## Background
A transmission operator's inspection service patrols outdoor high-voltage yards for partial discharge, a fault that crackles before it fails. People may not stay near live equipment for long. The service needs a four-wheeled inspection rover that carries an acoustic camera on a stabilised three-axis gimbal. It will put 40 a year into service, and its own technicians will maintain them.

## Goals
- Patrol for 4 hours on one charge, and reach at least 1.5 m/s on level ground.
- Carry 15 kg of other instruments on the deck.
- Drive on gravel and on 10 degree slopes fully loaded, and stay parked there without power.
- Turn round in an aisle 1.1 m wide.
- Aim the camera all round without unwinding, from 45 degrees down to straight up. Keep its picture level on a 10 degree cross slope and in wind of 15 m/s.
- Show sound sources truly up to 11 kHz in a 60 degree view, with no false images from sources outside that view.

## Constraints
- At most 800 mm long, 650 mm wide and 750 mm high, whichever way the camera points.
- At most 40 kg without instruments, for a lift by two people.
- At least 75 mm of ground clearance.
- Protection to IP54; the rover stays out in rain.
- The instruments' plates are held by M4 screws, 25 mm apart along the rover.
- The camera's back must fit a VESA 100 mount, for use on a stand.
- A stop button on the rover must cut drive and gimbal. Releasing it must not start anything.

**Design reasoning**

## Turning in a 1.1 m aisle

The aisle decides the running gear. With a wheelbase near 450 mm and 30 degrees of steering lock, a car-type front axle needs a circle of about 2.4 m. Four fixed wheels, driven faster on one side than on the other, turn the rover within its own diagonal. Even at the size limits, 800 x 650, that is 1.03 m. So I take skid steering and pay for it in torque, because the tyres must scrub.

I size the drives for 55 kg, the mass limit plus the instruments. On a 10 degree gravel slope the pull is 55 x 9.81 x (0.174 + 0.05) = 121 N, or 3.8 N m at each of four 254 mm wheels. Scrubbing is worse. If the instruments' centre lies 106 mm forward of the middle, a front wheel carries about 15.5 kg, and at a friction of 0.7 it needs up to 152 x 0.7 x 0.127 = 13.5 N m. A 100 W brushless motor with a 20:1 planetary gearbox gives 5.4 N m rated and 14 N m peak, and 150 rpm, which is 2.0 m/s. Climbing therefore stays within the motors' continuous rating, but turning on the spot is possible only in bursts. The computer holds each motor's root-mean-square torque over any minute to the rated 5.4 N m; at 13.5 N m that allows (5.4 / 13.5)² x 60 = 9.6 s of turning if the motor rests for the other 50 s, but only 60 x (5.4² - 3.8²) / (13.5² - 3.8²) = 5.3 s if it climbs meanwhile.

One motor a side with chains would save two motors, but chains need tension and grease inside a sealed hull. Four gearmotors it is, each with a spring-applied brake of 0.32 N m. Through the gears the four hold 4 x 0.32 x 20 / 0.127 = 202 N, against 94 N of slope pull.

Each gearmotor reaches 187 mm in from the wall's outer face. Two of them end to end, with 26 mm between, set the hull's width at 400 mm.

The wheel must not bend the gearbox shaft, so a steel axle runs in two 6004 bearings, 30 mm apart, in a turned housing that passes through the side wall. Side force at the tyre's foot governs: 106 N x 127 mm plus 152 N x 27.5 mm is 17.7 N m at the outer bearing. That is 23 MPa in the 20 mm journal and about 0.75 kN on the bearing, well below its static rating of 5 kN. The 15 mm stub under the hub sees about 60 MPa at its keyway, which 42CrMo4 takes easily: with a notch factor of 2.5 it is 150 MPa, against a fatigue strength of about 400 MPa. The gearbox's keyed shaft enters the axle's bored end. The motor mount's two pilots are bored in one set-up, to keep the shafts in line.

The rims are spun from 1.5 mm steel in two halves. Four studs hold the halves together and four separate M8 bolts hold the wheel on, so an inflated wheel comes off safely.

## A dry box that opens from the top

At 40 a year I want no moulds. A folded sheet tub would need separate seats for floor, deck and seal. A sawn aluminium profile carries them all in one section: the deck's seat, a gasket groove, a rib for blind screw holes and the floor's ledge. It asks for a constant section, so the rounded corners, which continue the groove, are printed in PA12. Floor, deck, hatches and panels are laser-cut sheet, and two 8 mm cross members tie the side walls.

The 25.2 V, 20 Ah battery lies low between the cross members, under a strap sized for 5 g, which bends it to about 90 MPa, under half its yield point. A motor controller stands beyond each cross member, and a tray above the battery carries power board, network switch and radio. At a mean draw of 105 W, 504 Wh lasts 4.8 hours.

The deck's 28 screws end in blind holes outside its foam gasket. The main fuse, the tap fuse and the power board's four lie under one hatch. Four tapped rails carry gimbal and instruments; the wide pair runs 34 mm inside the side walls' ledges, so the 3 mm deck is loaded near its support. At 5 g, 15 kg puts 92 N on each of that pair's eight screws.

The stop button's two contacts hold two force-guided relays. Their contacts, in series, feed the contactor, the wheel brakes, the controllers' torque-off inputs and the gimbal supply. Only the start key resets them, as it is let go, so a stuck key starts nothing.

## Keeping the camera low and still

Ghost images fix the microphone pitch. In a regular grid, a source at the side throws a ghost into a 60 degree view once the wavelength falls to 1.5 pitches. At 18 mm that is 343 / 0.027 = 12.7 kHz. Eight by eight microphones then span 126 mm, and the camera is 170 mm square. Its aluminium back cools the processor; I estimate a rise of 25 K.

The tilt axis is 504 mm up. The camera's farthest corner is 160 mm from the point where it crosses the roll axis, so with the balancing slides included nothing rises above 670 mm. The roll axis could lie level behind the camera, but the pan arm's first leg would then be 147 mm long. Sloping the roll axis by 35 degrees brings its motor down and shortens that leg to 60 mm. Levelling a 10 degree cross slope takes about 12 degrees of roll; there are 30 each way.

Wind of 15 m/s presses on the camera's face with 135 Pa x 1.2 x 0.029 m² = 4.7 N. This force passes any axis at 39 mm at most, which gives 0.18 N m. Oblique gusts add to that. Flat direct-drive motors of 0.42 N m rated and 1 N m peak cover it without gears or backlash, provided the load is balanced. So each arm slides 2 mm either way in its hub, until a pin stops it.

Each motor runs on two 6801 bearings with light rubber seals, 16.5 mm apart. I estimate 2.35 kg above the pan motor. A sideways bump of 2 g then gives 46 N x 169 mm = 7.8 N m, or 470 N a bearing, about half the static rating; 5 g sideways would exceed it, so the pan motor needs bigger bearings, or a lock that carries the gimbal in transport. The arms are milled from 7075 plate; roll and pan arm end in the next motor's carrier, which saves a joint. Covers, caps and mast are printed in PA12.

A slip ring with 18 circuits of 2 A lets pan turn endlessly. The wires run through hollow shafts and covered channels in the arms, with three rings for each supply pole. The gimbal plugs into the deck as it is set down on the rails.

## Building and repairing it

Floor, cross members and corners come first, then the floor units, then the side walls with their drives already in. End walls and panels, battery, tray and closed deck follow; wheels, gimbal and camera go on last. Arm covers and motor caps close only when the wires are plugged, and come off with the arms in place. The battery charges in place but comes out only with the deck off. I accept the deck's 28 screws, and eight more for tray and strap, for a rare job.

## Against the brief

- Size: met, at 698 x 585 mm and under 670 mm high in any attitude.
- Mass: estimated at 30 kg; to be weighed.
- Aisle: the rover fits, with a diagonal of 911 mm. At the mass limit, turning can take 13.5 of the motors' 14 N m, so it is to be tested fully loaded.
- Ground clearance: met, 88 mm under the screw heads.
- Speed: met, 2.0 m/s.
- Slope and parking: climbing and parking are met by calculation. Long turning on the spot exceeds the motors' rating, so the computer limits it, at full load to 9.6 s in a minute, or to 5.3 s if the rover climbs for the rest of it. Turning on the slope fails by calculation: nose down, even with the centre of mass at axle height, a front wheel carries 16.7 kg and can need 14.5 N m, above the peak. Before release the gearboxes must change; 25:1 would give 17.5 N m and 1.6 m/s.
- 15 kg: the screws hold it, at 92 N each against over 3 kN of thread; the deck's sag is to be tested.
- Four hours: to be tested; it is 4.8 hours if the mean draw stays at 105 W.
- Aim: met. Pan is endless, and tilt runs from 88 degrees down to past straight up.
- Level picture: met on the slope; in wind, to be tested.
- Sound: by calculation the grid's ghosts stay out up to 12.7 kHz. Side lobes, about 13 dB down without weighting, can still show a loud source from outside; the weighting has to be worked out, then tested.
- M4 at 25 mm: met at all twelve holes of each rail. Four of them also take the screws that hold the rail from below. These are M4 x 8: less 1 mm of seal and 3 mm of deck, they grip 4 mm of the 9 mm rail and leave 5 mm of thread, where M4 x 10 would leave only 3 mm. An instrument's screw may go no deeper than 5 mm there.
- VESA 100: met, by four M4 threads, 8 mm deep, on a 100 mm square.
- Stop: met; the computer stays on.
- IP54: hull, computer and camera are sealed for it, to be tested. The gimbal misses it. It has labyrinths, lacquered boards and drains, but no shaft seals, since their drag would spoil the aim. Dust and splashes can therefore get in; the light rubber seals of its bearings keep them from the balls, which open bearings would not. Before release its live parts must also be potted or sealed one by one, so that what gets in does no harm. How has still to be worked out: the drive boards lie 0.5 mm from the turning encoder magnets, their plugs must stay free for repair, and their heat must get out. The model lacks this potting or sealing. The bearings' drag and the protection have then to be tested, and a failed board can only be replaced whole.

Other weak spots are still open. The gimbal has no brake and goes limp without power, so it needs a parking lock. The camera passes the tilt hub by 3.4 mm, or 1.4 mm with its slide at the inner stop, and I estimate 3 mm past the pan hub at the worst pair of angles; that gap must be recalculated with all slides at their stops, and the tilt axis raised if it closes. Instruments more than 125 mm above the rails must stay forward of the camera's sweep, and those that cross the middle of the wide rails must bridge the 48 mm high computer; the buyer has yet to say if his can.

design.py (build123d, millimetres) builds the pieces and their assembly, and ends with product, the parts list, where each made piece names the folder of its shop programs. Its other words: bodies: what moves as one, the first standing still; joins: how the copies of a body hold; joints: a tree, each at 0 in the pose drawn; holds_by: the pair that keeps a setting, or hand, or load; stops: copies that meet at the end of a range; couples: gears, screws, belts and cables; rolls: how it runs on the floor; cables: drawn only; order: each copy with the way it comes from, and how far; show: about six seconds of the product at work; along: threaded on before the wire is fixed; carries: the load of its use; yearly: how many are made in a year; spec: the ratings, loads, sizes and flows of such a product; drives: what moves each axis; tools: tool points with their payload; unit: two parts of one bought reducer or screw. Part 1 of 5:

FILE: design.py
"""Four-wheeled substation inspection rover with an acoustic camera on a three-axis gimbal. x forward, y left, z up."""

import math

from build123d import *
from build123d.topology import SkipClean


# Metric screws
PITCH = {2: 0.4, 2.5: 0.45, 3: 0.5, 4: 0.7, 5: 0.8, 6: 1, 8: 1.25}
CLEAR = {2: 2.4, 2.5: 2.9, 3: 3.4, 4: 4.5, 5: 5.5, 6: 6.6, 8: 9}
SUNK_HEAD = 2.24  # ISO 10642 head, in thread diameters
INSERT_L = {3: 5, 4: 6}

# Hull
HULL_L, HULL_W, CORNER_R = 650, 400, 55
CORNER_X, CORNER_Y = HULL_L / 2 - CORNER_R, HULL_W / 2 - CORNER_R
BOTTOM, DECK_Z = 90, 202
RIM_W, RIM_DROP = 17, 8
PLATE_T = 3  # deck, hatches, panels
SHEET_T, BEND_R = 2, 2  # floor and trays
SEAM, PRINT_PLAY = 0.5, 0.3  # round each coated flush plate, and each printed spigot
SEAT_Z, FLOOR_Z = DECK_Z - PLATE_T, BOTTOM + SHEET_T
SIDE_WEB, END_WEB, LEDGE_T, DECK_LEDGE_T, LEDGE_W = 5, 10, 6, 5, 36
GASKET_W, GASKET_T, GROOVE_W, GROOVE_DEEP = 3, 3, 3.6, 2
GROOVE_AT, SCREW_RIB, DECK_THREAD = 30, (20.5, 28.5, 9.5), 6  # the deck's screws end in blind holes, outside its gasket
BAND_LOW, BAND_HIGH, BAND_DEEP, BAND_RAMP, BAND_STOP = 162, 189, 2.5, 3, 7
UNDERCUT_Z, UNDERCUT_W = 113, 35
SIDE_REBATE, END_REBATE, FLOOR_LAP = 8, 38, 14
EMBLEM_W, EMBLEM_H, EMBLEM_Z, EMBLEM_R, EMBLEM_DEEP = 58, 62, 126, 16, 0.8
CROSS_X, CROSS_SCREW_Z = 100, (121, 183)
CROSS_T, CROSS_TOP, CROSS_WINDOW, CROSS_WINDOW_PITCH, CROSS_WINDOW_Z = 8, 189, (108, 66, 16), 120, 140
CROSS_WINDOWS, LINER_T = [(k * CROSS_WINDOW_PITCH, CROSS_WINDOW_Z) for k in (-1, 0, 1)], 1
CORNER_SCREW_X, CORNER_SCREW_Z = 263, (110, 150)  # behind the tyres
DECK_SIDE_X, DECK_SIDE_Y = (-225, -150, -75, 0, 75, 150, 225), 175
DECK_END_X, DECK_END_Y = 301, (-135, -61, 0, 61, 135)
DECK_CORNER = (276, 173)
FLOOR_SIDE_X, FLOOR_SIDE_Y = (-165, -55, 55, 165), HULL_W / 2 - SIDE_REBATE - FLOOR_LAP / 2
FLOOR_END_X, FLOOR_END_Y = HULL_L / 2 - END_REBATE - FLOOR_LAP / 2, (-110, 0, 110)
FLOOR_CORNER, FLOOR_CROSS_Y = (278, 172), (-60, 60)

# End panels
RECESS_W, RECESS_LOW, RECESS_HIGH, RECESS_R, RECESS_DEEP = 287, 122, 192, 10, 5.3
PANEL_GASKET_T, PANEL_GAP = 1, 0.8
PANEL_X, PANEL_Z = HULL_L / 2 - RECESS_DEEP + PANEL_GAP, (RECESS_LOW + RECESS_HIGH) / 2
WINDOW_W, WINDOW_H, WINDOW_R = 262, 42, 6
PANEL_SCREWS = [(y, z) for y in (-113, -40, 40, 113) for z in (130, 184)]
PANEL_CORNER_Y, PANEL_CORNER_Z = 138, (144, 170)
PANEL_BOLTS = [(y, z) for y in (-87, 87) for z in (127, 185)]
STOP_AT, STOP_HOLE, STOP_TRAVEL = (-114, 156), 22.3, 4  # IEC 60947-5-1 panel hole
KEY_AT, KEY_HOLE, KEY_NOTCH = (0, 182), 12.2, (22, 189.6)
PORTS_AT, PORT_HOLE = [(113, 158), (88, 158)], 16.2  # M12 sockets: charging, network
SWITCH_AT, VENT_AT, VENT_HOLE = (-90, 157), (90, 157), 12.2  # on the front panel

# Deck fittings
RAIL_L, RAIL_W, RAIL_H, RAIL_PITCH, RAIL_HOLES = 300, 14, 9, 25, 12
RAIL_CAP_T, RAIL_PEG_D, RAIL_PEG_L = 3, 3, 5
RAIL_X = [(k - (RAIL_HOLES - 1) / 2) * RAIL_PITCH for k in range(RAIL_HOLES)]
RAIL_FIXED, RAIL_SEAL = (0, 4, 7, 11), (9, 4.6, 1)  # the holes that take a screw from below, and the bonded seal under its head
PAN_X, CLOSE_RAIL_Y, WIDE_RAIL_X, WIDE_RAIL_Y = -142, 64, 106, 123
RAILS = [(x, side * y) for x, y in ((PAN_X, CLOSE_RAIL_Y), (WIDE_RAIL_X, WIDE_RAIL_Y)) for side in (-1, 1)]
HATCH_X, HATCH_L, HATCH_W, HATCH_SPLIT = 114, 156, 166, -12
FRAME_T, FRAME_OUT, FRAME_IN = 4, 14, 13
HATCH_GAP, FRAME_BOSS, JACK_HOLE = 2, 6, 7  # a boss at each screw sets the squeeze of the foam under the hatches
FRAME_SCREWS = [(x, y) for x in (-85, 85) for y in (-60, 0, 60)] + [(x, y) for x in (-55, 0, 55) for y in (-90, 90)]
BLANK_SCREWS = [(x, y) for x in (-38, 0, 38) for y in (-76, -19)] + [(x, y) for x in (-71, 71) for y in (-60, -32)]
HATCH_SCREWS = [(x, y) for x in (-72, 72) for y in (-6, 77)]
SOCKETS, SOCKET_THREAD = [(x, y) for x in (-59, -37) for y in (8, 27, 46, 65)], (8, 0.75)  # M8 sockets
AERIAL_AT, AERIAL_THREAD = (72, 3), (6.35, 0.706)  # SMA jack, 1/4-36 UNS
AERIAL_D, AERIAL_L, AERIAL_Z, JACK_H = 9, 18, 3, 8
DOCK_H, DOCK_DEEP, DOCK_PLUG_H, DOCK_FLAT = 8, 14, 9, 7  # the connector between deck and gimbal; a flat on each half's thread clocks it
COMPUTER_AT, COMPUTER_W, COMPUTER_R, PEDESTAL_H, CASE_H = (27, 37), 80, 8, 18, 30
CASE_WALL, CASE_TOP, CASE_HOLES, CASE_SCREW = 2, 8, (52, 46), (26, 4.5)
CASE_THREAD, PEDESTAL_LIP, SPREADER_H, THERMAL_PAD = 4.5, 1.5, 17, (25, 25, 2)
PEDESTAL_FIX, PEDESTAL_SPIGOT, COMPUTER_FIX, COMPUTER_LEAD = (62, 50), 9, 56, 24

# Inside the hull
BATTERY, PAD, PAD_SQUEEZE = (160, 240, 58), (76, 220, 3), 1
BATTERY_Z = FLOOR_Z + SHEET_T + PAD[2] - PAD_SQUEEZE
STRAP_W, STRAP_FOOT, BATTERY_LIP, BATTERY_PLAY = 80, 24, 16, 0.5
STRAP_TOP = BATTERY_Z + BATTERY[2] + PAD[2] - PAD_SQUEEZE
STRAP_SCREWS = [(x, y) for x in (-25, 25) for y in (-136, 136)]
CLINCH_HOLE, STANDOFF_HOLE, STANDOFF_L = 5.4, 4.2, 8
TRAY_Z, TRAY_W, TRAY_L, TRAY_FLANGE, TRAY_SCREW_Y = 162, 180, 280, 18, (-60, 60)
TRAY_VENTS = [(45, 15, 60), (45, 95, 60), (-35, -80, 44), (15, -80, 44)]  # x, y, diameter
BATTERY_VENTS = [(x, y, 34) for x in (-58, 58) for y in range(-100, 101, 40)]
BAY_X, FRONT_DRIVER_Y = 148, 95  # the front controller stands aside, so that main and tap fuse lie under the blank hatch
DRIVER, DRIVER_FIX = (78, 140, 26), [(x, y) for x in (-30, 30) for y in (-50, 50)]
CONVERTER, CONVERTER_Y, UNIT_FIX = (72, 64, 30), 125, [(-26, 0), (26, 0)]
CONTACTOR_Y, CONTACTOR_H, FUSE_Y, FUSE_HOLDER, TERMINAL_H = -2, 48, -59, (66, 24, 22), 10
TAP_Y, TAP_HOLDER = -35, (66, 18, 22)
BATTERY_POST = (60, 14, 38)
POWER_BOARD, POWER_BOARD_AT = (170, 80, 1.6), (0, -80)
POWER_BOARD_FIX = [(x, y) for x in (-80, -28, 28, 80) for y in (-35, 35)]
BOARD_FUSES = [(54 + 8.5 * k, 20.5) for k in range(4)]  # under the blank hatch too
POWER_TERMINALS = {"supply": (41, -1), "contactor": (63, -1), "gimbal feed": (-7, 1), "sockets": (40, 1), "stop": (-62, -1), "start": (-43, -1), "computer feed": (8, -1), "enable": (12, 1)}  # x, and the edge that each faces
MODULE, SWITCH_MODULE_AT, RADIO_AT = (70, 54, 18), (-48, 20), (-48, 100)

# Wheel drives; z runs outward from the side wall's face
WHEELBASE, TRACK, TYRE_R, TYRE_W = 444, 503, 127, 82
WHEEL_Z = (TRACK - HULL_W) / 2
WHEEL_TURN = (-17, 41, 0, 0)
BEARING, BEARING_SPAN = (20, 42, 12), 30  # 6004
HOUSING_D, HOUSING_IN, HOUSING_OUT, FLANGE_D, FLANGE_T, FLANGE_PCD = 50, 17, 38, 74, 8, 62
CIRCLIP_D, CIRCLIP_T, CIRCLIP_GROOVE = 44.5, 1.75, 1.85  # DIN 472
ORING_BORE, ORING_CORD, ORING_GROOVE = 47.5, 1.5, 2.1
ORING_LEAD, ORING_LEAD_ANGLE = 1.2, 30  # the cone that eases the ring into the side wall
SEAL_D, SEAL_W = 35, 7
MOUNT, MOUNT_R, MOUNT_FLOOR = (60, 56, 24), 6, 6
GEAR_FACE = -SIDE_WEB - MOUNT[2]
GEAR_D, GEAR_L, GEAR_PILOT, GEAR_PCD, GEAR_SHAFT, GEAR_SHAFT_L, GEAR_RATIO = 52, 58, 32, 40, 12, 25, 20
MOTOR_D, MOTOR_L, BRAKE_D, BRAKE_L, ENCODER_D, ENCODER_L = 57, 70, 44, 14, 42, 16
AXLE_IN, AXLE_OUT, COLLAR_D, STUB_D, SOCKET_DEEP, END_THREAD, END_WASHER = -23, 58, 25, 15, 23, 14, (24, 4)
MOTOR_KEY, MOTOR_KEY_Z, MOTOR_KEY_SEAT, MOTOR_KEYWAY = (4, 16), -14, 3.5, (7.8, 18)  # DIN 6885
HUB_KEY, HUB_KEY_Z, HUB_KEY_SEAT, HUB_KEYWAY = (5, 16), 49, 4.5, 9.8  # DIN 6885
RIM_T, RIM_BEAD, RIM_D, RIM_PCD = 1.5, 100, 126, 70  # 4 inch rim
HUB_D, HUB_T, BOSS_D, BOSS_END, HUB_FLOOR, HUB_RECESS = 86, 10, 42, 66, 58.5, 30
HUB_WINDOW, STUD_PCD, RIM_STUD = 16, 62, (5, 10)  # the rim's own studs and nuts lie in the hub's windows
HUB_Z = WHEEL_Z - RIM_T - HUB_T
RIM_LINE = [(BOSS_D / 2 + 0.25, RIM_T), (46, RIM_T), (46.4, 13), (RIM_BEAD / 2 - RIM_T, 17), (RIM_BEAD / 2 - RIM_T + 0.2, 26.5 + RIM_T), (RIM_D / 2, 29 + RIM_T)]
RIM_BENDS = (3, 4, 4, 6.5)
VALVE_R, VALVE_HOLE, VALVE_DEEP, VALVE_KNEE, VALVE_BEND = 43.5, 10, 9, 10, 25
TREAD_COUNT, TREAD_DEEP, TREAD_GROOVE, TREAD_JOG, TREAD_STEP, CROWN_R, CROWN_END = 34, 2.5, 2, 1.2, 12, 52, 38

# Gimbal
PAN_ANGLE, ROLL_RISE, TILT_ANGLE = 55, 35, 23
TILT_AHEAD, TILT_Z = 27, 504
PAN_Z, ROLL_BACK, TILT_SIDE = 319, 170, 112  # the back of each motor
ROLL_RANGE, TILT_RANGE = (-30, 30), (-90 - TILT_ANGLE, 180 - TILT_ANGLE)
ADAPTER, ADAPTER_SLOT, ADAPTER_LEAD, ADAPTER_SPARE, ADAPTER_GROOVE = (40, 160, 6), (40, 72), 22, (18, 62), (1.5, 1)
FOOT_Z, GRIP_Z = DECK_Z + RAIL_H + ADAPTER[2], 247
GRIP_W, GRIP_REAR_R, GRIP_FRONT_R = 50, 12, 4
GRIP_WALL, GRIP_FIX, GRIP_BOARD_FIX, GRIP_BOARD_Z = 2.5, [(x, y) for x in (-12.5, 12.5) for y in (-18, 18)], [(-17, 0), (17, 0)], 20  # a 26 mm socket spanner passes between the board's posts
GRIP_SOLE, GRIP_ROOF, GRIP_BOSS, GRIP_LEAD, FOOT_FLOOR, WEEP = 14, 6, 10, (18, 9), 3, (2, 10)
GRIP_LUG, GRIP_LUG_ANGLE = (1.6, 6), -35
DIAL_AT, DIAL_D, DIAL_BOSS, DIAL_L = (-6, 282), 38, 4.5, 14
DIAL_PLATE, DIAL_PLATE_X, DIAL_FIX = (42, 42, 1.5), 7, [(24, -14), (24, 14)]
LATCH_PAD, LATCH_LEVER, LATCH_LEVER_Z, PORT_COVER, PORT_COVER_Z = (5, 22, 25), (5, 44, 6), 4, (20, 11), 9
SLIP_D, SLIP_L = 12.4, 20

# One gimbal motor; z runs from the carrier's back to the hub
CAN_D, CARRIER_T, BELL_GAP, BELL_END, BELL_FLOOR, CAP_H = 50, 11, 0.4, 33.5, 28.5, 8.5
THIN, THIN_Z, THIN_SHOULDER, THIN_RING = (12, 21, 5), (6, 22.5), 18.5, 14.8  # 6801
STATOR_D, STATOR_BORE, STATOR_Z, STACK, WINDING = 41, 25, 13.7, 12, 2.2
MAGNET_D, AIR_GAP, MAGNET_OVER = 47, 0.4, 1
SHAFT_BORE, SHAFT_SEAT, SHAFT_HEAD, SHAFT_PITCH, SHIM_T = 8, 14, (18, 1.5), 0.5, 0.2
ENCODER_RING = (18, 10, 3)  # gives the angle sensor 45 to 100 mT in its plane, all round
NUT_FLATS, NUT_Z, NUT_RELIEF, CARRIER_POCKET = 16, ENCODER_RING[2] + 0.2, (12.8, 0.6), 23
TOOTH_R, TOOTH_W, TOOTH_ARC, TOOTH_ANGLE, TOOTH_TOP = 11.5, 4, 20, 180, 30.6  # the carrier's stop tooth, which runs in a groove of the bell
DAM = (45.6, 43.6, 12.3)
BELL_LUG, BELL_LUG_Z, BELL_LUG_ANGLE = (9, 4, 2.5), (17, 28), 48  # root, tip and height
CAP_DISC, CAP_EDGE = (44, 0.5), 0.7
CAP_FIX_R, CAP_WALL, LEAD_HOLE = 18, 1.6, (-8.5, 14.5, 4)
CAP_FIX = [(CAP_FIX_R * math.cos(math.radians(a)), CAP_FIX_R * math.sin(math.radians(a))) for a in (60, 180, 300)]
DRIVE_BOARD, DRIVE_BOARD_HOLE, DRIVE_BOARD_NOTCH, BOARD_LIFT = (45, 1), 9, (15, 6), 0.5
BUS_IN, BUS_OUT = 14.2, (12.5, 120)  # the mouths of its sockets
ARM_T, ARM_W, ARM_PLAY, ARM_BEND = 11, 20, 0.1, 20
ARM_Z, LID_T, HUB_FIX, ARM_END_POCKET = 38, 2.5, 28, (5, 12, 3)
BALANCE_SLIDE, SLIDE_PIN, SLIDE_PIN_OUT, HUB_PIN_X, SADDLE_PIN_Y = 2, (3, 6), 2, 17, 28  # a pin ends each slide
LID_Z = ARM_Z + ARM_T + ARM_PLAY
ROOT_X, HEAD_BLEND, CARRIER_FLAT = 22, 6, 23  # pan and roll arm end in a head, which is the next motor's carrier
FORK_W, FORK_END, FORK_LEAD, FORK_SLOPE, ARM_LEAD = 6.5, 23, 6, 15, 8  # the wires fork in a slot under the motor's cap
DRAIN_D, DRAIN_OUT, POTTING = 4, 45, (7, 32)  # under the pan arm, and in the pan shaft
CHANNEL_W, CHANNEL_DEEP, CHANNEL_START, COVER_W, COVER_T = 5, 12.5, 30.5, 8, 2.5
SLEEVE_WALL, SLEEVE_PLAY, SHAFT_LINER, BUSH_L = 0.5, 0.05, (8, ARM_Z), 3
CRADLE_DROP, CRADLE_TOP, CRADLE_END, ROLL_ARM_END, PAN_ARM_END, KNEE = 98, 31, 83, 36, 28, 29
CRADLE_SIDE = TILT_SIDE - ARM_Z
ROLL_REACH = ROLL_BACK - ARM_Z

# The arms' outer edges: x along the first leg, y along its motor's axis
RISE = math.radians(ROLL_RISE)
PAN_LEG = (TILT_Z - ROLL_BACK * math.sin(RISE) - PAN_Z - ARM_Z) / math.cos(RISE)
PAN_REACH = ROLL_BACK * math.cos(RISE) - TILT_AHEAD - PAN_LEG * math.sin(RISE)
PAN_ARM = [(ROOT_X, 0), (PAN_LEG, 0), (PAN_LEG + (PAN_REACH + PAN_ARM_END) * math.sin(RISE), (PAN_REACH + PAN_ARM_END) * math.cos(RISE))]
ROLL_ARM = [(ROOT_X, 0), (ROLL_REACH - KNEE, 0), (ROLL_REACH, KNEE), (ROLL_REACH, TILT_SIDE + ROLL_ARM_END)]
CRADLE_ARM = [(-CRADLE_TOP, 0), (CRADLE_DROP - KNEE, 0), (CRADLE_DROP, KNEE), (CRADLE_DROP, CRADLE_SIDE + CRADLE_END)]

# Saddle and sensor
SENSOR_W, SENSOR_R, SENSOR_BACK, SENSOR_LEFT, SENSOR_UP = 170, 8, 24, 28, 26
BACK_T, SENSOR_FRAME_T, FACE_T, PLATEAU, VESA = 7, 38, 3, (128, 140, 1.2), 100  # VESA 100, M4
SENSOR_FOOT, SENSOR_WALL, FACE_FIX, BACK_FIX, PROCESSOR_FIX = 4, 3, 76, (40, 76), (60, 76)
PROCESSOR_AT, SILL = (-40, 24), (9, 26)  # the processor sits high and to the left, which balances tilt and roll
SENSOR_BUMP, SENSOR_BUMP_Y = (2, 14, 12), -52
MIC_COUNT, MIC_PITCH, MIC_PORT, MIC_BOARD, LENS_D = 8, 18, 3, (162, 1.6), 10  # images the audible crackle of a discharge; no source throws a ghost into the 60 degree view below 12.7 kHz, where the band ends
FOAM_T, FOAM_GAP, FOAM_PLAY, MESH_T, FRAME_LIP = 1.5, 1, 0.1, 0.2, 1.3  # the camera's seals
MICS = [((i - (MIC_COUNT - 1) / 2) * MIC_PITCH, (j - (MIC_COUNT - 1) / 2) * MIC_PITCH) for j in range(MIC_COUNT) for i in range(MIC_COUNT)]
MIC_PLUG = -74.5
ARRAY_STUDS = [(i * MIC_PITCH, j * MIC_PITCH) for j in (-3, -1, 1, 3) for i in (-3, -1, 1, 3)]  # draw the board up to the face, so that each port is beside a stud
ARRAY_RING, CAMERA_SPACER, CAMERA_BOARD = (6, 3.1), 3, 42
LENS_CORD, LENS_GROOVE = 1, (8.5, 1.4)  # the O-ring round the lens
SHOE, SHOE_TAIL, SHOE_LAND, TAIL_ANGLE = (64, 48, 10), 8, 1, 30
CAMERA_THREAD, SHOE_PIN_Y, SHOE_LEAD_Y, SHOE_LEAD, SHOE_GROOVE = 6.35, -14, 14, 7, 2.5  # 1/4-20 UNC
SHOE_Z = SENSOR_UP - SENSOR_W / 2 - SENSOR_FOOT - SHOE[2]
SADDLE, SADDLE_COVER_T = (44, 68), 8
SADDLE_LEVER, SADDLE_LEVER_Y, SADDLE_PIP = (2, 5, 20), 25, (-15, 8)
SADDLE_SEAT = SHOE_Z + CRADLE_DROP
SADDLE_FIX, SADDLE_POCKET, IMU_FIX = [(x, y) for x in (-16, 16) for y in (-27, 27)], (28, 40, 9), [(-8, -10), (8, -10)]
LEAD_PLUG, LEAD_PLUG_AT = (6, 14, 7), (-10, 5)
CATCH_X, CATCH_UP, CATCH_PIN, CATCH_TIP, CATCH_TRAVEL, CATCH_RAMP, TAIL_PLAY = 10, 3.5, 3, 19.5, 5, 10, 0.4

UP = (Align.CENTER, Align.CENTER, Align.MIN)
DOWN = (Align.CENTER, Align.CENTER, Align.MAX)
CUT = Mode.SUBTRACT


# Features that many pieces share

def outline(points, plane=Plane.XZ):
    """A polygon on that plane; a third number rounds its corner."""
    with BuildSketch(plane) as sketch:
        Polygon(*[p[:2] for p in points], align=None)
        for p in points:
            if len(p) > 2:
                fillet(sketch.vertices().sort_by_distance((*p[:2], 0))[0], p[2])
    return sketch.sketch


def slab(w, h, r, z=0, at=(0, 0), plane=Plane.XY):
    with BuildSketch(plane.offset(z)) as sketch:
        with Locations(at):
            RectangleRounded(w, h, r) if r else Rectangle(w, h)
    return sketch.sketch


def hexagon(flats, z):
    with BuildSketch(Plane.XY.offset(z)) as sketch:
        RegularPolygon(flats / 2, 6, major_radius=False)
    return sketch.sketch


def ring(outer, inner, z0, z1):
    return outline([(inner / 2, z0), (outer / 2, z0), (outer / 2, z1), (inner / 2, z1)])


def at_z(points, z):
    return [(x, y, z) for x, y in points]


def square(side, other=None):
    return [(x * side / 2, y * (other or side) / 2) for x in (-1, 1) for y in (-1, 1)]


def circle(d, count, start=0):
    return [(d / 2 * math.cos(math.radians(start + k * 360 / count)), d / 2 * math.sin(math.radians(start + k * 360 / count))) for k in range(count)]


def bore(profile, points, way):
    """Takes a round tool of that half section (radius, depth) out at each point."""
    with BuildPart(mode=Mode.PRIVATE) as tool:
        revolve(outline([(0, 0), *profile]), Axis.Z)
    with Locations([Plane(p, z_dir=way).location for p in points]):
        add(tool.part, mode=CUT)


def holes(d, depth, points, way=(0, 0, -1), point=False):
    bore([(d / 2, 0), (d / 2, depth), (0, depth + 0.3 * d * point)], points, way)


def core_depth(size, depth):
    return depth + 3 * PITCH[size]


def tapped(size, depth, points, way=(0, 0, -1)):
    core, deep = round(size - PITCH[size], 1) / 2, core_depth(size, depth)
    bore([(size / 2, 0), (size / 2, depth), (core, depth), (core, deep), (0, deep + 0.6 * core)], points, way)


def sunk(size, depth, points, way=(0, 0, -1)):
    head, r = SUNK_HEAD * size / 2, CLEAR[size] / 2
    bore([(head, 0), (r, head - r), (r, depth), (0, depth)], points, way)


def insert_holes(size, points, way=(0, 0, -1), depth=None):
    holes(size + 1, depth or INSERT_L[size] + 2, points, way)


# Hull. Wall sections are (depth from the outer face, height).

RIM_SECTION = [(0, DECK_Z - RIM_DROP, 2), (RIM_W - 1.5, DECK_Z), (RIM_W, DECK_Z), (RIM_W, SEAT_Z), (GROOVE_AT, SEAT_Z), (GROOVE_AT, SEAT_Z - GROOVE_DEEP), (GROOVE_AT + GROOVE_W, SEAT_Z - GROOVE_DEEP),
               (GROOVE_AT + GROOVE_W, SEAT_Z), (LEDGE_W, SEAT_Z)]
RIB_SECTION = [(LEDGE_W, SEAT_Z - DECK_LEDGE_T), (SCREW_RIB[1], SEAT_Z - DECK_LEDGE_T), (SCREW_RIB[1], SEAT_Z - SCREW_RIB[2]), (SCREW_RIB[0], SEAT_Z - SCREW_RIB[2]), (SCREW_RIB[0], SEAT_Z - DECK_LEDGE_T)]
BAND_SECTION = [(0, BAND_LOW), (BAND_DEEP, BAND_LOW + BAND_RAMP), (BAND_DEEP, BAND_HIGH - 1), (0, BAND_HIGH)]


def ledge_section(rebate):
    return [(rebate + FLOOR_LAP, FLOOR_Z + LEDGE_T), (rebate + FLOOR_LAP, FLOOR_Z), (rebate, FLOOR_Z), (rebate, BOTTOM)]


SIDE_SECTION = [*RIM_SECTION, *RIB_SECTION, (SIDE_WEB, SEAT_Z - DECK_LEDGE_T, 2), (SIDE_WEB, FLOOR_Z + LEDGE_T), *ledge_section(SIDE_REBATE), (0, BOTTOM, 2), *BAND_SECTION]
END_SECTION = [*RIM_SECTION, *RIB_SECTION, (END_WEB, SEAT_Z - DECK_LEDGE_T), (END_WEB, UNDERCUT_Z, 3), (UNDERCUT_W - 3, FLOOR_Z + LEDGE_T, 3), *ledge_section(END_REBATE), (UNDERCUT_W, BOTTOM), (0, UNDERCUT_Z, 3)]
AXLES = [(x, TYRE_R) for x in (-WHEELBASE / 2, WHEELBASE / 2)]
FLANGE_FIX = circle(FLANGE_PCD, 4, 45)
ORING_FLARE = ORING_LEAD * math.tan(math.radians(ORING_LEAD_ANGLE))
SIDE_SCREWS = [(s * CROSS_X, z) for s in (-1, 1) for z in CROSS_SCREW_Z] + [(s * CORNER_SCREW_X, z) for s in (-1, 1) for z in CORNER_SCREW_Z]
PANEL_CORNER_SCREWS = [(s * PANEL_CORNER_Y, z) for s in (-1, 1) for z in PANEL_CORNER_Z]
DECK_SCREWS = [(x, s * DECK_SIDE_Y) for s in (-1, 1) for x in DECK_SIDE_X] + [(s * DECK_END_X, y) for s in (-1, 1) for y in DECK_END_Y] + square(2 * DECK_CORNER[0], 2 * DECK_CORNER[1])
RAIL_SCREWS = [(x + RAIL_X[k], y) for x, y in RAILS for k in RAIL_FIXED]
FLOOR_INNER = [(s * CROSS_X, y) for s in (-1, 1) for y in FLOOR_CROSS_Y] + square(2 * FLOOR_CORNER[0], 2 * FLOOR_CORNER[1])
FLOOR_OUTER = [(x, s * FLOOR_SIDE_Y) for s in (-1, 1) for x in FLOOR_SIDE_X] + [(s * FLOOR_END_X, y) for s in (-1, 1) for y in FLOOR_END_Y]
DRIVERS = [(-BAY_X, 0), (BAY_X, FRONT_DRIVER_Y)]
FLOOR_UNITS = [(u + x, v + y) for u, v in DRIVERS for x, y in DRIVER_FIX] + [(u + x, v) for u, v in ((-BAY_X, -CONVERTER_Y), (-BAY_X, CONVERTER_Y), (BAY_X, FUSE_Y), (BAY_X, CONTACTOR_Y), (BAY_X, TAP_Y)) for x, _ in UNIT_FIX]


def make_side_wall():
    """The right wall's outer face lies on y = 0."""
    seat = HOUSING_D / 2
    with BuildPart() as wall:
        extrude(outline(SIDE_SECTION, Plane.YZ), CORNER_X, both=True)
        extrude(slab(EMBLEM_W, EMBLEM_H, EMBLEM_R, 0, (0, EMBLEM_Z), Plane.XZ), -EMBLEM_DEEP, mode=CUT)
        bore([(seat + ORING_FLARE, 0), (seat, ORING_LEAD), (seat, SIDE_WEB), (0, SIDE_WEB)], [(x, 0, z) for x, z in AXLES], (0, 1, 0))
        holes(CLEAR[6], SIDE_WEB, [(x + u, 0, z + v) for x, z in AXLES for u, v in FLANGE_FIX], (0, 1, 0))
        holes(CLEAR[4], SIDE_WEB, [(x, 0, z) for x, z in SIDE_SCREWS], (0, 1, 0))
        tapped(3, DECK_THREAD, [(x, HULL_W / 2 - DECK_SIDE_Y, SEAT_Z) for x in DECK_SIDE_X])
        holes(4, LEDGE_T, [(x, HULL_W / 2 - FLOOR_SIDE_Y, FLOOR_Z + LEDGE_T) for x in FLOOR_SIDE_X])
    return wall.part


def window(plane):
    """The opening behind a panel, with a notch for the start key's nut."""
    with BuildSketch(plane) as sketch:
        with Locations((0, PANEL_Z)):
            RectangleRounded(WINDOW_W, WINDOW_H, WINDOW_R)
        with Locations((KEY_AT[0], KEY_NOTCH[1])):
            RectangleRounded(KEY_NOTCH[0], WINDOW_H, WINDOW_R, align=(Align.CENTER, Align.MAX))
    return sketch.sketch


def make_end_wall():
    """Runs along x, with its outer face on y = 0."""
    with BuildPart() as wall:
        extrude(outline(END_SECTION, Plane.YZ), CORNER_Y, both=True)
        extrude(slab(RECESS_W, RECESS_HIGH - RECESS_LOW, RECESS_R, 0, (0, PANEL_Z), Plane.XZ), -RECESS_DEEP, mode=CUT)
        extrude(window(Plane.XZ), -END_WEB, mode=CUT)
        for d, points in ((3, PANEL_SCREWS), (4, PANEL_BOLTS), (CLEAR[3], PANEL_CORNER_SCREWS)):
            holes(d, END_WEB, [(x, 0, z) for x, z in points], (0, 1, 0))
        tapped(3, DECK_THREAD, [(x, HULL_L / 2 - DECK_END_X, SEAT_Z) for x in DECK_END_Y])
        holes(4, LEDGE_T, [(x, HULL_L / 2 - FLOOR_END_X, FLOOR_Z + LEDGE_T) for x in FLOOR_END_Y])
    return wall.part


def make_corner():
    """The front left and rear right corner, about the axis of its radius."""
    radial = lambda section: [(CORNER_R - p[0], *p[1:]) for p in section]
    roof, sole, lip = SEAT_Z - SCREW_RIB[2] - 1, FLOOR_Z + 9, 8  # the side wall's ledge passes over the lip
    side, end = CORNER_R - SIDE_WEB, CORNER_R - END_WEB
    with BuildPart() as corner:
        revolve(outline(radial([*RIM_SECTION, (LEDGE_W, roof), (SIDE_WEB + 1, roof), (SIDE_WEB + 1, sole), (CORNER_R - 8, sole), (CORNER_R - 8, BOTTOM), (0, BOTTOM, 2)])), Axis.Z, 90)
        revolve(outline(radial([(-1, BAND_LOW), *BAND_SECTION, (-1, BAND_HIGH)]), Plane.XZ.rotated((0, 0, BAND_STOP))), Axis.Z, 90 - BAND_STOP, mode=CUT)
        with BuildPart(mode=Mode.ADD):  # backs the undercut
            extrude(outline([(CORNER_R, UNDERCUT_Z + 7), (CORNER_R - UNDERCUT_W, BOTTOM + 7), (CORNER_R, BOTTOM)]), -CORNER_R)
            Cylinder(side, DECK_Z, align=UP, mode=Mode.INTERSECT)
        extrude(outline([(CORNER_R, UNDERCUT_Z), (CORNER_R - UNDERCUT_W, BOTTOM), (CORNER_R, BOTTOM)]), -CORNER_R, mode=CUT)
        extrude(slab(2 * (CORNER_R - END_REBATE), 2 * (CORNER_R - SIDE_REBATE), 8, BOTTOM), SHEET_T, mode=CUT)
        extrude(slab(24, lip, 0, sole, (-2, side - lip / 2)), roof - sole)  # laps the side wall
        extrude(slab(lip, 36, 0, PANEL_CORNER_Z[0] - 8, (end - lip / 2, 5.5)), PANEL_CORNER_Z[1] - PANEL_CORNER_Z[0] + 16)  # laps the end wall
        insert_holes(4, [(CORNER_SCREW_X - CORNER_X, side, z) for z in CORNER_SCREW_Z], (0, -1, 0))
        insert_holes(3, [(end, PANEL_CORNER_Y - CORNER_Y, z) for z in PANEL_CORNER_Z], (-1, 0, 0), lip)
        insert_holes(3, [(DECK_CORNER[0] - CORNER_X, DECK_CORNER[1] - CORNER_Y, SEAT_Z)])
        insert_holes(4, [(FLOOR_CORNER[0] - CORNER_X, FLOOR_CORNER[1] - CORNER_Y, FLOOR_Z)], (0, 0, 1), 7.5)
    return corner.part


def make_mirrored_corner():
    with BuildPart() as corner:
        add(mirror(make_corner(), Plane.XZ, mode=Mode.PRIVATE))
    return corner.part


def make_floor():
    with BuildPart() as floor:
        extrude(slab(HULL_L - 2 * (END_REBATE + SEAM), HULL_W - 2 * (SIDE_REBATE + SEAM), 8), SHEET_T)
        holes(CLEAR[4], SHEET_T, at_z(FLOOR_INNER + FLOOR_OUTER + FLOOR_UNITS + STRAP_SCREWS, SHEET_T))
    return floor.part


def make_cross_member():
    """Lies flat: x across the hull, y up."""
    half, notch = HULL_W / 2 - SIDE_WEB, HULL_W / 2 - SIDE_REBATE - FLOOR_LAP - 1
    right = [(notch, FLOOR_Z), (notch, FLOOR_Z + LEDGE_T + 1), (half, FLOOR_Z + LEDGE_T + 1), (half, CROSS_TOP)]
    with BuildPart() as member:
        extrude(outline(right + [(-x, y) for x, y in reversed(right)], Plane.XY), CROSS_T)
        for at in CROSS_WINDOWS:
            extrude(slab(*CROSS_WINDOW, 0, at), CROSS_T, mode=CUT)
        for s in (-1, 1):
            tapped(4, 12, [(s * half, z, CROSS_T / 2) for z in CROSS_SCREW_Z], (-s, 0, 0))
        tapped(4, 10, [(y, FLOOR_Z, CROSS_T / 2) for y in FLOOR_CROSS_Y], (0, 1, 0))
        tapped(4, 10, [(y, CROSS_TOP, CROSS_T / 2) for y in TRAY_SCREW_Y], (0, -1, 0))
    return member.part


def deck_outline(inset):
    return slab(HULL_L - 2 * (RIM_W + inset), HULL_W - 2 * (RIM_W + inset), CORNER_R - RIM_W - inset)


def dock_flat(x):
    """What lies beyond the flat of the docking connector's thread."""
    return slab(PORT_HOLE, PORT_HOLE, 0, 0, (x + PORT_HOLE / 2, 0))


def dock_hole():
    with BuildSketch() as sketch:
        Circle(PORT_HOLE / 2)
        add(dock_flat(DOCK_FLAT + 0.1), mode=CUT)
    return sketch.sketch


def make_deck():
    with BuildPart() as deck:
        extrude(deck_outline(SEAM), PLATE_T)
        extrude(slab(HATCH_L, HATCH_W, 3, 0, (HATCH_X, 0)), PLATE_T, mode=CUT)
        sunk(3, PLATE_T, at_z(DECK_SCREWS + [(HATCH_X + x, y) for x, y in FRAME_SCREWS], PLATE_T))
        holes(CLEAR[4], PLATE_T, at_z(RAIL_SCREWS, PLATE_T))
        extrude(Pos(PAN_X, 0) * dock_hole(), PLATE_T, mode=CUT)
    return deck.part


def make_deck_gasket():
    with BuildPart() as gasket:
        extrude(deck_outline(GROOVE_AT - RIM_W + (GROOVE_W - GASKET_W) / 2), GASKET_T)
        extrude(deck_outline(GROOVE_AT - RIM_W + (GROOVE_W + GASKET_W) / 2), GASKET_T, mode=CUT)
    return gasket.part


def panel(openings):
    """Lies flat, seen from outside: x to the right, y up."""
    with BuildPart() as plate:
        extrude(slab(RECESS_W - 2 * SEAM, RECESS_HIGH - RECESS_LOW - 2 * SEAM, RECESS_R - SEAM, 0, (0, PANEL_Z)), PLATE_T)
        sunk(3, PLATE_T, at_z(PANEL_SCREWS + PANEL_CORNER_SCREWS, PLATE_T))
        for d, points in [(CLEAR[4], PANEL_BOLTS), *openings]:
            holes(d, PLATE_T, at_z(points, PLATE_T))
    return plate.part


def make_panel_gasket():
    with BuildPart() as gasket:
        extrude(slab(RECESS_W - 2 * SEAM, RECESS_HIGH - RECESS_LOW - 2 * SEAM, RECESS_R - SEAM, 0, (0, PANEL_Z)), PANEL_GASKET_T)
        extrude(window(Plane.XY), PANEL_GASKET_T, mode=CUT)
        for size, points in ((3, PANEL_SCREWS + PANEL_CORNER_SCREWS), (4, PANEL_BOLTS)):
            holes(CLEAR[size], PANEL_GASKET_T, at_z(points, PANEL_GASKET_T))
    return gasket.part


def make_rear_panel():
    return panel([(d, [(-y, z) for y, z in points]) for d, points in ((STOP_HOLE, [STOP_AT]), (KEY_HOLE, [KEY_AT]), (PORT_HOLE, PORTS_AT))])


def make_front_panel():
    return panel([(STOP_HOLE, [SWITCH_AT]), (VENT_HOLE, [VENT_AT])])


def hatch_outline(y0, y1, inset, r=3):
    return slab(HATCH_L - 2 * inset, y1 - y0 - 2 * inset, r, 0, (0, (y0 + y1) / 2))


FRAME_HOLES = FRAME_SCREWS + BLANK_SCREWS + HATCH_SCREWS


def hatch_layer(thick):
    with BuildPart() as layer:
        extrude(hatch_outline(-HATCH_W / 2, HATCH_W / 2, -FRAME_OUT, 8), thick)
        extrude(hatch_outline(-HATCH_W / 2, HATCH_SPLIT, FRAME_IN), thick, mode=CUT)
        extrude(hatch_outline(HATCH_SPLIT, HATCH_W / 2, FRAME_IN), thick, mode=CUT)
        holes(JACK_HOLE, thick, [(*AERIAL_AT, thick)])
    return layer.part


def make_hatch_frame():
    with BuildPart() as frame:
        add(hatch_layer(FRAME_T))
        with Locations(at_z(FRAME_HOLES, FRAME_T)):
            Cylinder(FRAME_BOSS / 2, HATCH_GAP, align=UP)
        holes(3, FRAME_T + HATCH_GAP, at_z(FRAME_HOLES, FRAME_T + HATCH_GAP))
    return frame.part


def make_hatch_gasket():
    """Closed-cell foam that bridges the seams between deck and hatches. The computer hatch's long edges give 0.2 to it, and leave 0.8 of squeeze"""
    with BuildPart() as gasket:
        add(hatch_layer(GASKET_T))
        holes(FRAME_BOSS + 2 * FOAM_PLAY, GASKET_T, at_z(FRAME_HOLES, GASKET_T))
    return gasket.part


def make_blank_hatch():
    with BuildPart() as hatch:
        extrude(hatch_outline(-HATCH_W / 2, HATCH_SPLIT, SEAM), PLATE_T)
        sunk(3, PLATE_T, at_z(BLANK_SCREWS, PLATE_T))
    return hatch.part


PEDESTAL_SCREWS = [(COMPUTER_AT[0] + x, COMPUTER_AT[1] + y) for x, y in square(*PEDESTAL_FIX)]


def make_computer_hatch():
    with BuildPart() as hatch:
        extrude(hatch_outline(HATCH_SPLIT, HATCH_W / 2, SEAM), PLATE_T)
        sunk(3, PLATE_T, at_z(HATCH_SCREWS, PLATE_T))
        for d, points in ((SOCKET_THREAD[0], SOCKETS), (CLEAR[3], PEDESTAL_SCREWS), (COMPUTER_LEAD, [COMPUTER_AT]), (AERIAL_THREAD[0], [AERIAL_AT])):
            holes(d, PLATE_T, at_z(points, PLATE_T))
    return hatch.part


RAIL_SIDE = [(RAIL_W / 2, 0), (RAIL_W / 2, 2), (RAIL_W / 2 - 1.5, 3.5), (RAIL_W / 2 - 1.5, 4.5), (RAIL_W / 2, 6), (RAIL_W / 2, RAIL_H - 1), (RAIL_W / 2 - 1, RAIL_H)]
RAIL_SECTION = RAIL_SIDE + [(-y, z) for y, z in reversed(RAIL_SIDE)]


def make_rail():
    with BuildPart() as rail:
        extrude(outline(RAIL_SECTION, Plane.YZ), RAIL_L / 2, both=True)
        holes(4, RAIL_H, [(x, 0, RAIL_H) for x in RAIL_X])
        for s in (-1, 1):
            holes(RAIL_PEG_D, RAIL_PEG_L + 1, [(s * RAIL_L / 2, 0, RAIL_H / 2)], (-s, 0, 0), True)
    return rail.part


def make_rail_cap():
    with BuildPart() as cap:
        extrude(outline(RAIL_SECTION, Plane.YZ), RAIL_CAP_T, dir=(1, 0, 0))
        with Locations(Location((0, 0, RAIL_H / 2), (0, -90, 0))):
            Cylinder(RAIL_PEG_D / 2 - 0.1, RAIL_PEG_L, align=UP)
    return cap.part


def folded(points, plane):
    """The section of a sheet folded along these corners of its middle line."""
    with BuildSketch(plane) as sketch:
        with BuildLine():
            FilletPolyline(*points, radius=BEND_R + SHEET_T / 2)
        trace(line_width=SHEET_T)
    return sketch.sketch


def hat(half, low, high, brim):
    return [(-half - brim, high), (-half, high), (-half, low), (half, low), (half, high), (half + brim, high)]


STRAP_HALF = BATTERY[1] / 2 + BATTERY_PLAY + BEND_R + SHEET_T / 2
STRAP_LINE = hat(STRAP_HALF, STRAP_TOP - FLOOR_Z - SHEET_T / 2, SHEET_T / 2, STRAP_FOOT)
BATTERY_TRAY_LINE = hat(BATTERY[0] / 2 + BATTERY_PLAY + SHEET_T / 2, SHEET_T / 2, BATTERY_LIP, 0)[1:-1]
TRAY_LINE = hat(TRAY_W / 2, SHEET_T / 2, CROSS_TOP - TRAY_Z + SHEET_T / 2, TRAY_FLANGE)
TRAY_STANDOFFS = [(POWER_BOARD_AT[0] + x, POWER_BOARD_AT[1] + y) for x, y in POWER_BOARD_FIX]
TRAY_UNITS = [(u + x, v + y) for u, v in (SWITCH_MODULE_AT, RADIO_AT) for x, y in UNIT_FIX]
TRAY_SCREWS = [(s * CROSS_X, y) for s in (-1, 1) for y in TRAY_SCREW_Y]


def make_battery_tray():
    with BuildPart() as tray:
        extrude(folded(BATTERY_TRAY_LINE, Plane.XZ), STRAP_HALF + STRAP_FOOT, both=True)
        holes(CLEAR[4], SHEET_T, at_z(STRAP_SCREWS, SHEET_T))
        for x, y, d in BATTERY_VENTS:
            holes(d, SHEET_T, [(x, y, SHEET_T)])
    return tray.part


def make_battery_strap():
    """Lies along x."""
    with BuildPart() as strap:
        extrude(folded(STRAP_LINE, Plane.XZ), STRAP_W / 2, both=True)
        holes(CLINCH_HOLE, SHEET_T, [(y, x, SHEET_T) for x, y in STRAP_SCREWS])
    return strap.part


def make_battery_pad():
    with BuildPart() as pad:
        extrude(slab(*PAD[:2], 5), PAD[2])
    return pad.part


def make_electronics_tray():
    with BuildPart() as tray:
        extrude(folded(TRAY_LINE, Plane.XZ), TRAY_L / 2, both=True)
        holes(STANDOFF_HOLE, SHEET_T, at_z(TRAY_STANDOFFS, SHEET_T))
        holes(CLEAR[3], SHEET_T, at_z(TRAY_UNITS, SHEET_T))
        for x, y, d in TRAY_VENTS:
            holes(d, SHEET_T, [(x, y, SHEET_T)])
        holes(CLEAR[4], SHEET_T, at_z(TRAY_SCREWS, CROSS_TOP - TRAY_Z + SHEET_T))
    return tray.part


def make_power_board():
    with BuildPart() as board:
        extrude(slab(*POWER_BOARD[:2], 3), POWER_BOARD[2])
        holes(3.2, POWER_BOARD[2], at_z(POWER_BOARD_FIX, POWER_BOARD[2]))
    return board.part


# Deck computer

SIDES = [(1, 0), (0, 1), (-1, 0), (0, -1)]
PEDESTAL_FLOOR = 8


def case_screws(u, v, z):
    return [(u * COMPUTER_W / 2 - v * s * CASE_SCREW[0], v * COMPUTER_W / 2 + u * s * CASE_SCREW[0], z + CASE_SCREW[1]) for s in (-1, 1)]


def pedestal_band(width):
    """A band along the middle of the groove under the pedestal."""
    with BuildSketch() as sketch:
        for inset, mode in ((PEDESTAL_LIP + (GROOVE_W - width) / 2, Mode.ADD), (PEDESTAL_LIP + (GROOVE_W + width) / 2, CUT)):
            RectangleRounded(COMPUTER_W - 2 * inset, COMPUTER_W - 2 * inset, COMPUTER_R - inset, mode=mode)
    return sketch.sketch


def make_pedestal_gasket():
    with BuildPart() as gasket:
        extrude(pedestal_band(GASKET_W), GASKET_T)
    return gasket.part


def make_pedestal():
    inner = COMPUTER_W - 2 * (CASE_WALL + PRINT_PLAY)
    with BuildPart() as pedestal:
        extrude(slab(COMPUTER_W, COMPUTER_W, COMPUTER_R), PEDESTAL_H)
        extrude(slab(inner, inner, COMPUTER_R - CASE_WALL, PEDESTAL_H), PEDESTAL_SPIGOT)
        extrude(slab(inner - 9, inner - 9, 3, 2.5), PEDESTAL_H + PEDESTAL_SPIGOT, mode=CUT)
        with Locations(at_z(square(*PEDESTAL_FIX), 0)):
            Cylinder(4.5, PEDESTAL_FLOOR + 1, align=UP)
        for x, y in square(COMPUTER_FIX):
            extrude(slab(12, 12, 3, PEDESTAL_H - 7, (x * 1.07, y * 1.07)), 9)
        insert_holes(3, at_z(square(*PEDESTAL_FIX), 0), (0, 0, 1))
        extrude(pedestal_band(GROOVE_W), GROOVE_DEEP, mode=CUT)
        holes(2.2, 9, at_z(square(COMPUTER_FIX), PEDESTAL_H + 2))
        holes(COMPUTER_LEAD, 3, [(0, 0, 3)])
        for u, v in SIDES:
            holes(1.7, CASE_WALL + 5.5, case_screws(u, v, PEDESTAL_H), (-u, -v, 0))
    return pedestal.part

def make_computer_case():
    with BuildPart() as case:
        extrude(slab(COMPUTER_W, COMPUTER_W, COMPUTER_R), CASE_H)
        chamfer(case.edges().group_by(Axis.Z)[-1], 0.8)
        extrude(slab(COMPUTER_W - 2 * CASE_WALL, COMPUTER_W - 2 * CASE_WALL, COMPUTER_R - CASE_WALL), CASE_H - CASE_TOP, mode=CUT)
        tapped(3, CASE_THREAD, at_z(square(*CASE_HOLES), CASE_H))
        for u, v in SIDES:
            holes(CLEAR[2], CASE_WALL, case_screws(u, v, 0), (-u, -v, 0))
    return case.part


# Wheel drives

INNER_BEARING_Z, OUTER_BEARING_Z = -BEARING[2], BEARING_SPAN - BEARING[2]
ORING_Z = -SIDE_WEB / 2
LEAD_IN = 0.5
SLIDE, BEARING_TIGHT, SHAFT_TIGHT = 0.03, 0.01, 0.04  # on the diameter: a pilot, a bearing's seat, and a shaft pressed into aluminium


def make_bearing_housing():
    r, seat, c = (HOUSING_D - SLIDE) / 2, BEARING[1] / 2, LEAD_IN
    with BuildPart() as housing:
        revolve(outline([(seat + c, -HOUSING_IN), (r - 1, -HOUSING_IN), (r, 1 - HOUSING_IN), (r, 0), (FLANGE_D / 2 - c, 0), (FLANGE_D / 2, c), (FLANGE_D / 2, FLANGE_T - c), (FLANGE_D / 2 - c, FLANGE_T),
                         (HOUSING_D / 2, FLANGE_T), (HOUSING_D / 2, HOUSING_OUT - 1), (HOUSING_D / 2 - 1, HOUSING_OUT), (SEAL_D / 2 + c, HOUSING_OUT), (SEAL_D / 2, HOUSING_OUT - c),
                         (SEAL_D / 2, BEARING_SPAN), (seat, BEARING_SPAN), (seat, c - HOUSING_IN)]), Axis.Z)
        revolve(ring(CIRCLIP_D, SEAL_D, INNER_BEARING_Z - CIRCLIP_GROOVE, INNER_BEARING_Z), Axis.Z, mode=CUT)
        revolve(ring(HOUSING_D + 1, ORING_BORE, ORING_Z - ORING_GROOVE / 2, ORING_Z + ORING_GROOVE / 2), Axis.Z, mode=CUT)
        holes(CLEAR[6], FLANGE_T, at_z(FLANGE_FIX, FLANGE_T))
    return housing.part


def make_motor_mount():
    """The gearbox sits on z = 0."""
    with BuildPart() as mount:
        extrude(slab(*MOUNT[:2], MOUNT_R), MOUNT[2])
        bore([(HOUSING_D / 2 + LEAD_IN, 0), (HOUSING_D / 2, LEAD_IN), (HOUSING_D / 2, MOUNT[2] - MOUNT_FLOOR), (GEAR_PILOT / 2, MOUNT[2] - MOUNT_FLOOR), (GEAR_PILOT / 2, MOUNT[2]), (0, MOUNT[2])], [(0, 0, MOUNT[2])], (0, 0, -1))
        holes(CLEAR[5], MOUNT_FLOOR, at_z(circle(GEAR_PCD, 4), MOUNT_FLOOR))
        tapped(6, 14, at_z(FLANGE_FIX, MOUNT[2]))
    return mount.part


def key_slot(size, z, seat):
    with BuildSketch(Plane.YZ.offset(seat)) as sketch:
        with Locations((0, z)):
            SlotOverall(size[1], size[0], rotation=90)
    return sketch.sketch


JOURNAL = (BEARING[0] + BEARING_TIGHT) / 2  # k6
AXLE_LINE = [(JOURNAL - LEAD_IN, AXLE_IN), (JOURNAL, AXLE_IN + LEAD_IN), (JOURNAL, 0), (COLLAR_D / 2, 0), (COLLAR_D / 2, OUTER_BEARING_Z), (JOURNAL, OUTER_BEARING_Z),
             (JOURNAL, HUB_Z - 0.6), (JOURNAL - 0.2, HUB_Z), ((STUB_D - SLIDE) / 2, HUB_Z), ((STUB_D - SLIDE) / 2, AXLE_OUT - LEAD_IN), (STUB_D / 2 - LEAD_IN, AXLE_OUT)]


def make_axle():
    with BuildPart() as axle:
        revolve(outline([(0, AXLE_IN), *AXLE_LINE, (0, AXLE_OUT)]), Axis.Z)
        holes(GEAR_SHAFT, SOCKET_DEEP, [(0, 0, AXLE_IN)], (0, 0, 1), True)
        extrude(slab(MOTOR_KEYWAY[0], MOTOR_KEY[0], 0, AXLE_IN, (MOTOR_KEYWAY[0] / 2, 0)), MOTOR_KEYWAY[1], mode=CUT)
        extrude(key_slot(HUB_KEY, HUB_KEY_Z, HUB_KEY_SEAT), STUB_D / 2, mode=CUT)
        tapped(6, END_THREAD, [(0, 0, AXLE_OUT)])
    return axle.part


def make_wheel_hub():
    c, face = LEAD_IN, HUB_Z + HUB_T
    with BuildPart() as hub:
        revolve(outline([(STUB_D / 2 + 0.3, HUB_Z), (HUB_D / 2 - c, HUB_Z), (HUB_D / 2, HUB_Z + c), (HUB_D / 2, face - 1), (HUB_D / 2 - 1, face), (BOSS_D / 2, face), (BOSS_D / 2, BOSS_END - 1.5), (BOSS_D / 2 - 1.5, BOSS_END),
                         (HUB_RECESS / 2 + 1, BOSS_END), (HUB_RECESS / 2, BOSS_END - 1), (HUB_RECESS / 2, HUB_FLOOR), (STUB_D / 2, HUB_FLOOR), (STUB_D / 2, HUB_Z + 0.3)]), Axis.Z)
        extrude(slab(HUB_KEYWAY, HUB_KEY[0], 0, HUB_Z, (HUB_KEYWAY / 2, 0)), HUB_FLOOR - HUB_Z, mode=CUT)
        holes(8, HUB_T, at_z(circle(RIM_PCD, 4, 45), face))
        holes(HUB_WINDOW, HUB_T, at_z(circle(STUD_PCD, 4), face))
    return hub.part


def make_axle_washer():
    with BuildPart() as washer:
        Cylinder(END_WASHER[0] / 2, END_WASHER[1], align=UP)
        sunk(6, END_WASHER[1], [(0, 0, END_WASHER[1])])
    return washer.part


def rim_line():
    """The inside of a rim half, from its centre hole to its lip."""
    with BuildLine() as line:
        FilletPolyline(*RIM_LINE, radius=RIM_BENDS)
    return line.wire()


def rim_half(stud_hole):
    with BuildPart() as rim:
        with BuildSketch(Plane.XZ):
            with BuildLine():
                add(rim_line().offset_2d(RIM_T, side=Side.RIGHT))
            make_face()
        revolve(axis=Axis.Z)
        holes(CLEAR[8], RIM_T, at_z(circle(RIM_PCD, 4, 45), RIM_T))
        holes(VALVE_HOLE, VALVE_DEEP, [(0, -VALVE_R, 0)], (0, 0, 1))
        holes(stud_hole, RIM_T, at_z(circle(STUD_PCD, 4), RIM_T))
    return rim.part


def make_rim_half():
    """The outer half, in which the studs are clinched flush."""
    return rim_half(RIM_STUD[0])


def make_inner_rim_half():
    return rim_half(CLEAR[RIM_STUD[0]])


# Gimbal base

def make_gimbal_adapter():
    with BuildPart() as plate:
        extrude(slab(*ADAPTER[:2], 3), ADAPTER[2])
        with BuildSketch():
            with Locations(square(RAIL_PITCH, sum(ADAPTER_SLOT))):
                SlotCenterToCenter(ADAPTER_SLOT[1] - ADAPTER_SLOT[0], CLEAR[4], rotation=90)
            Circle(ADAPTER_LEAD / 2)
        extrude(amount=ADAPTER[2], mode=CUT)
        with BuildSketch(Plane.XY.offset(ADAPTER[2] / 2)):
            Rectangle(*ADAPTER[:2])
            RectangleRounded(ADAPTER[0] - 2 * ADAPTER_GROOVE[1], ADAPTER[1] - 2 * ADAPTER_GROOVE[1], 3 - ADAPTER_GROOVE[1], mode=CUT)
        extrude(amount=ADAPTER_GROOVE[0], mode=CUT)
        sunk(4, ADAPTER[2], at_z(GRIP_FIX, 0), (0, 0, 1))
        holes(4, ADAPTER[2], at_z(square(*ADAPTER_SPARE), ADAPTER[2]))
    return plate.part


def grip_outline(inset, z):
    h, rear, front = GRIP_W / 2 - inset, GRIP_REAR_R - inset, GRIP_FRONT_R - inset
    return outline([(-h, -h, rear), (h, -h, front), (h, h, front), (-h, h, rear)], Plane.XY.offset(z))


def pips(d, high, points, way):
    """Low round heads on a printed wall."""
    with BuildPart(mode=Mode.PRIVATE) as pip:
        revolve(outline([(0, -1), (d / 2, -1), (d / 2, high, 0.8 * high), (0, high)]), Axis.Z)
    with Locations([Plane(p, z_dir=way).location for p in points]):
        add(pip.part)


def make_grip_foot():
    """Rain that gets into the mast leaves by the two slots in its floor, on top of the deck."""
    high, pad_face = GRIP_Z - FOOT_Z, -GRIP_W / 2 - 1 - LATCH_PAD[0] / 2
    with BuildPart() as foot:
        extrude(grip_outline(0, 0), high)
        chamfer(foot.edges().group_by(Axis.Z)[-1], 0.6)
        extrude(grip_outline(GRIP_WALL, FOOT_FLOOR), high, mode=CUT)
        with Locations(at_z(GRIP_FIX, 0)):
            Cylinder(GRIP_BOSS / 2, high, align=UP)
        with Locations(at_z(GRIP_BOARD_FIX, 0)):
            Cylinder(3, GRIP_BOARD_Z, align=UP)
        extrude(slab(*LATCH_PAD[:2], 1.5, 0, (pad_face + LATCH_PAD[0] / 2, 0)), LATCH_PAD[2])
        extrude(slab(*LATCH_LEVER[:2], 2, LATCH_LEVER_Z, (pad_face, 0)), LATCH_LEVER[2])
        pips(4.5, 1.2, [(pad_face, 6, LATCH_PAD[2] - 4), (pad_face - LATCH_LEVER[0] / 2, 0, LATCH_LEVER_Z + LATCH_LEVER[2] / 2)], (-1, 0, 0))
        holes(CLEAR[4], high, at_z(GRIP_FIX, high))
        holes(1.7, 7, at_z(GRIP_BOARD_FIX, GRIP_BOARD_Z))
        extrude(dock_hole(), FOOT_FLOOR, mode=CUT)
        for s in (-1, 1):
            extrude(slab(*WEEP, 0.8, 0, (s * (GRIP_W / 2 - GRIP_WALL - WEEP[0] / 2), 0)), FOOT_FLOOR, mode=CUT)
    return foot.part


BOARD_TOP = BOARD_LIFT + DRIVE_BOARD[1]
GRIP_CAP_FIX = [(y, -x) for x, y in CAP_FIX]
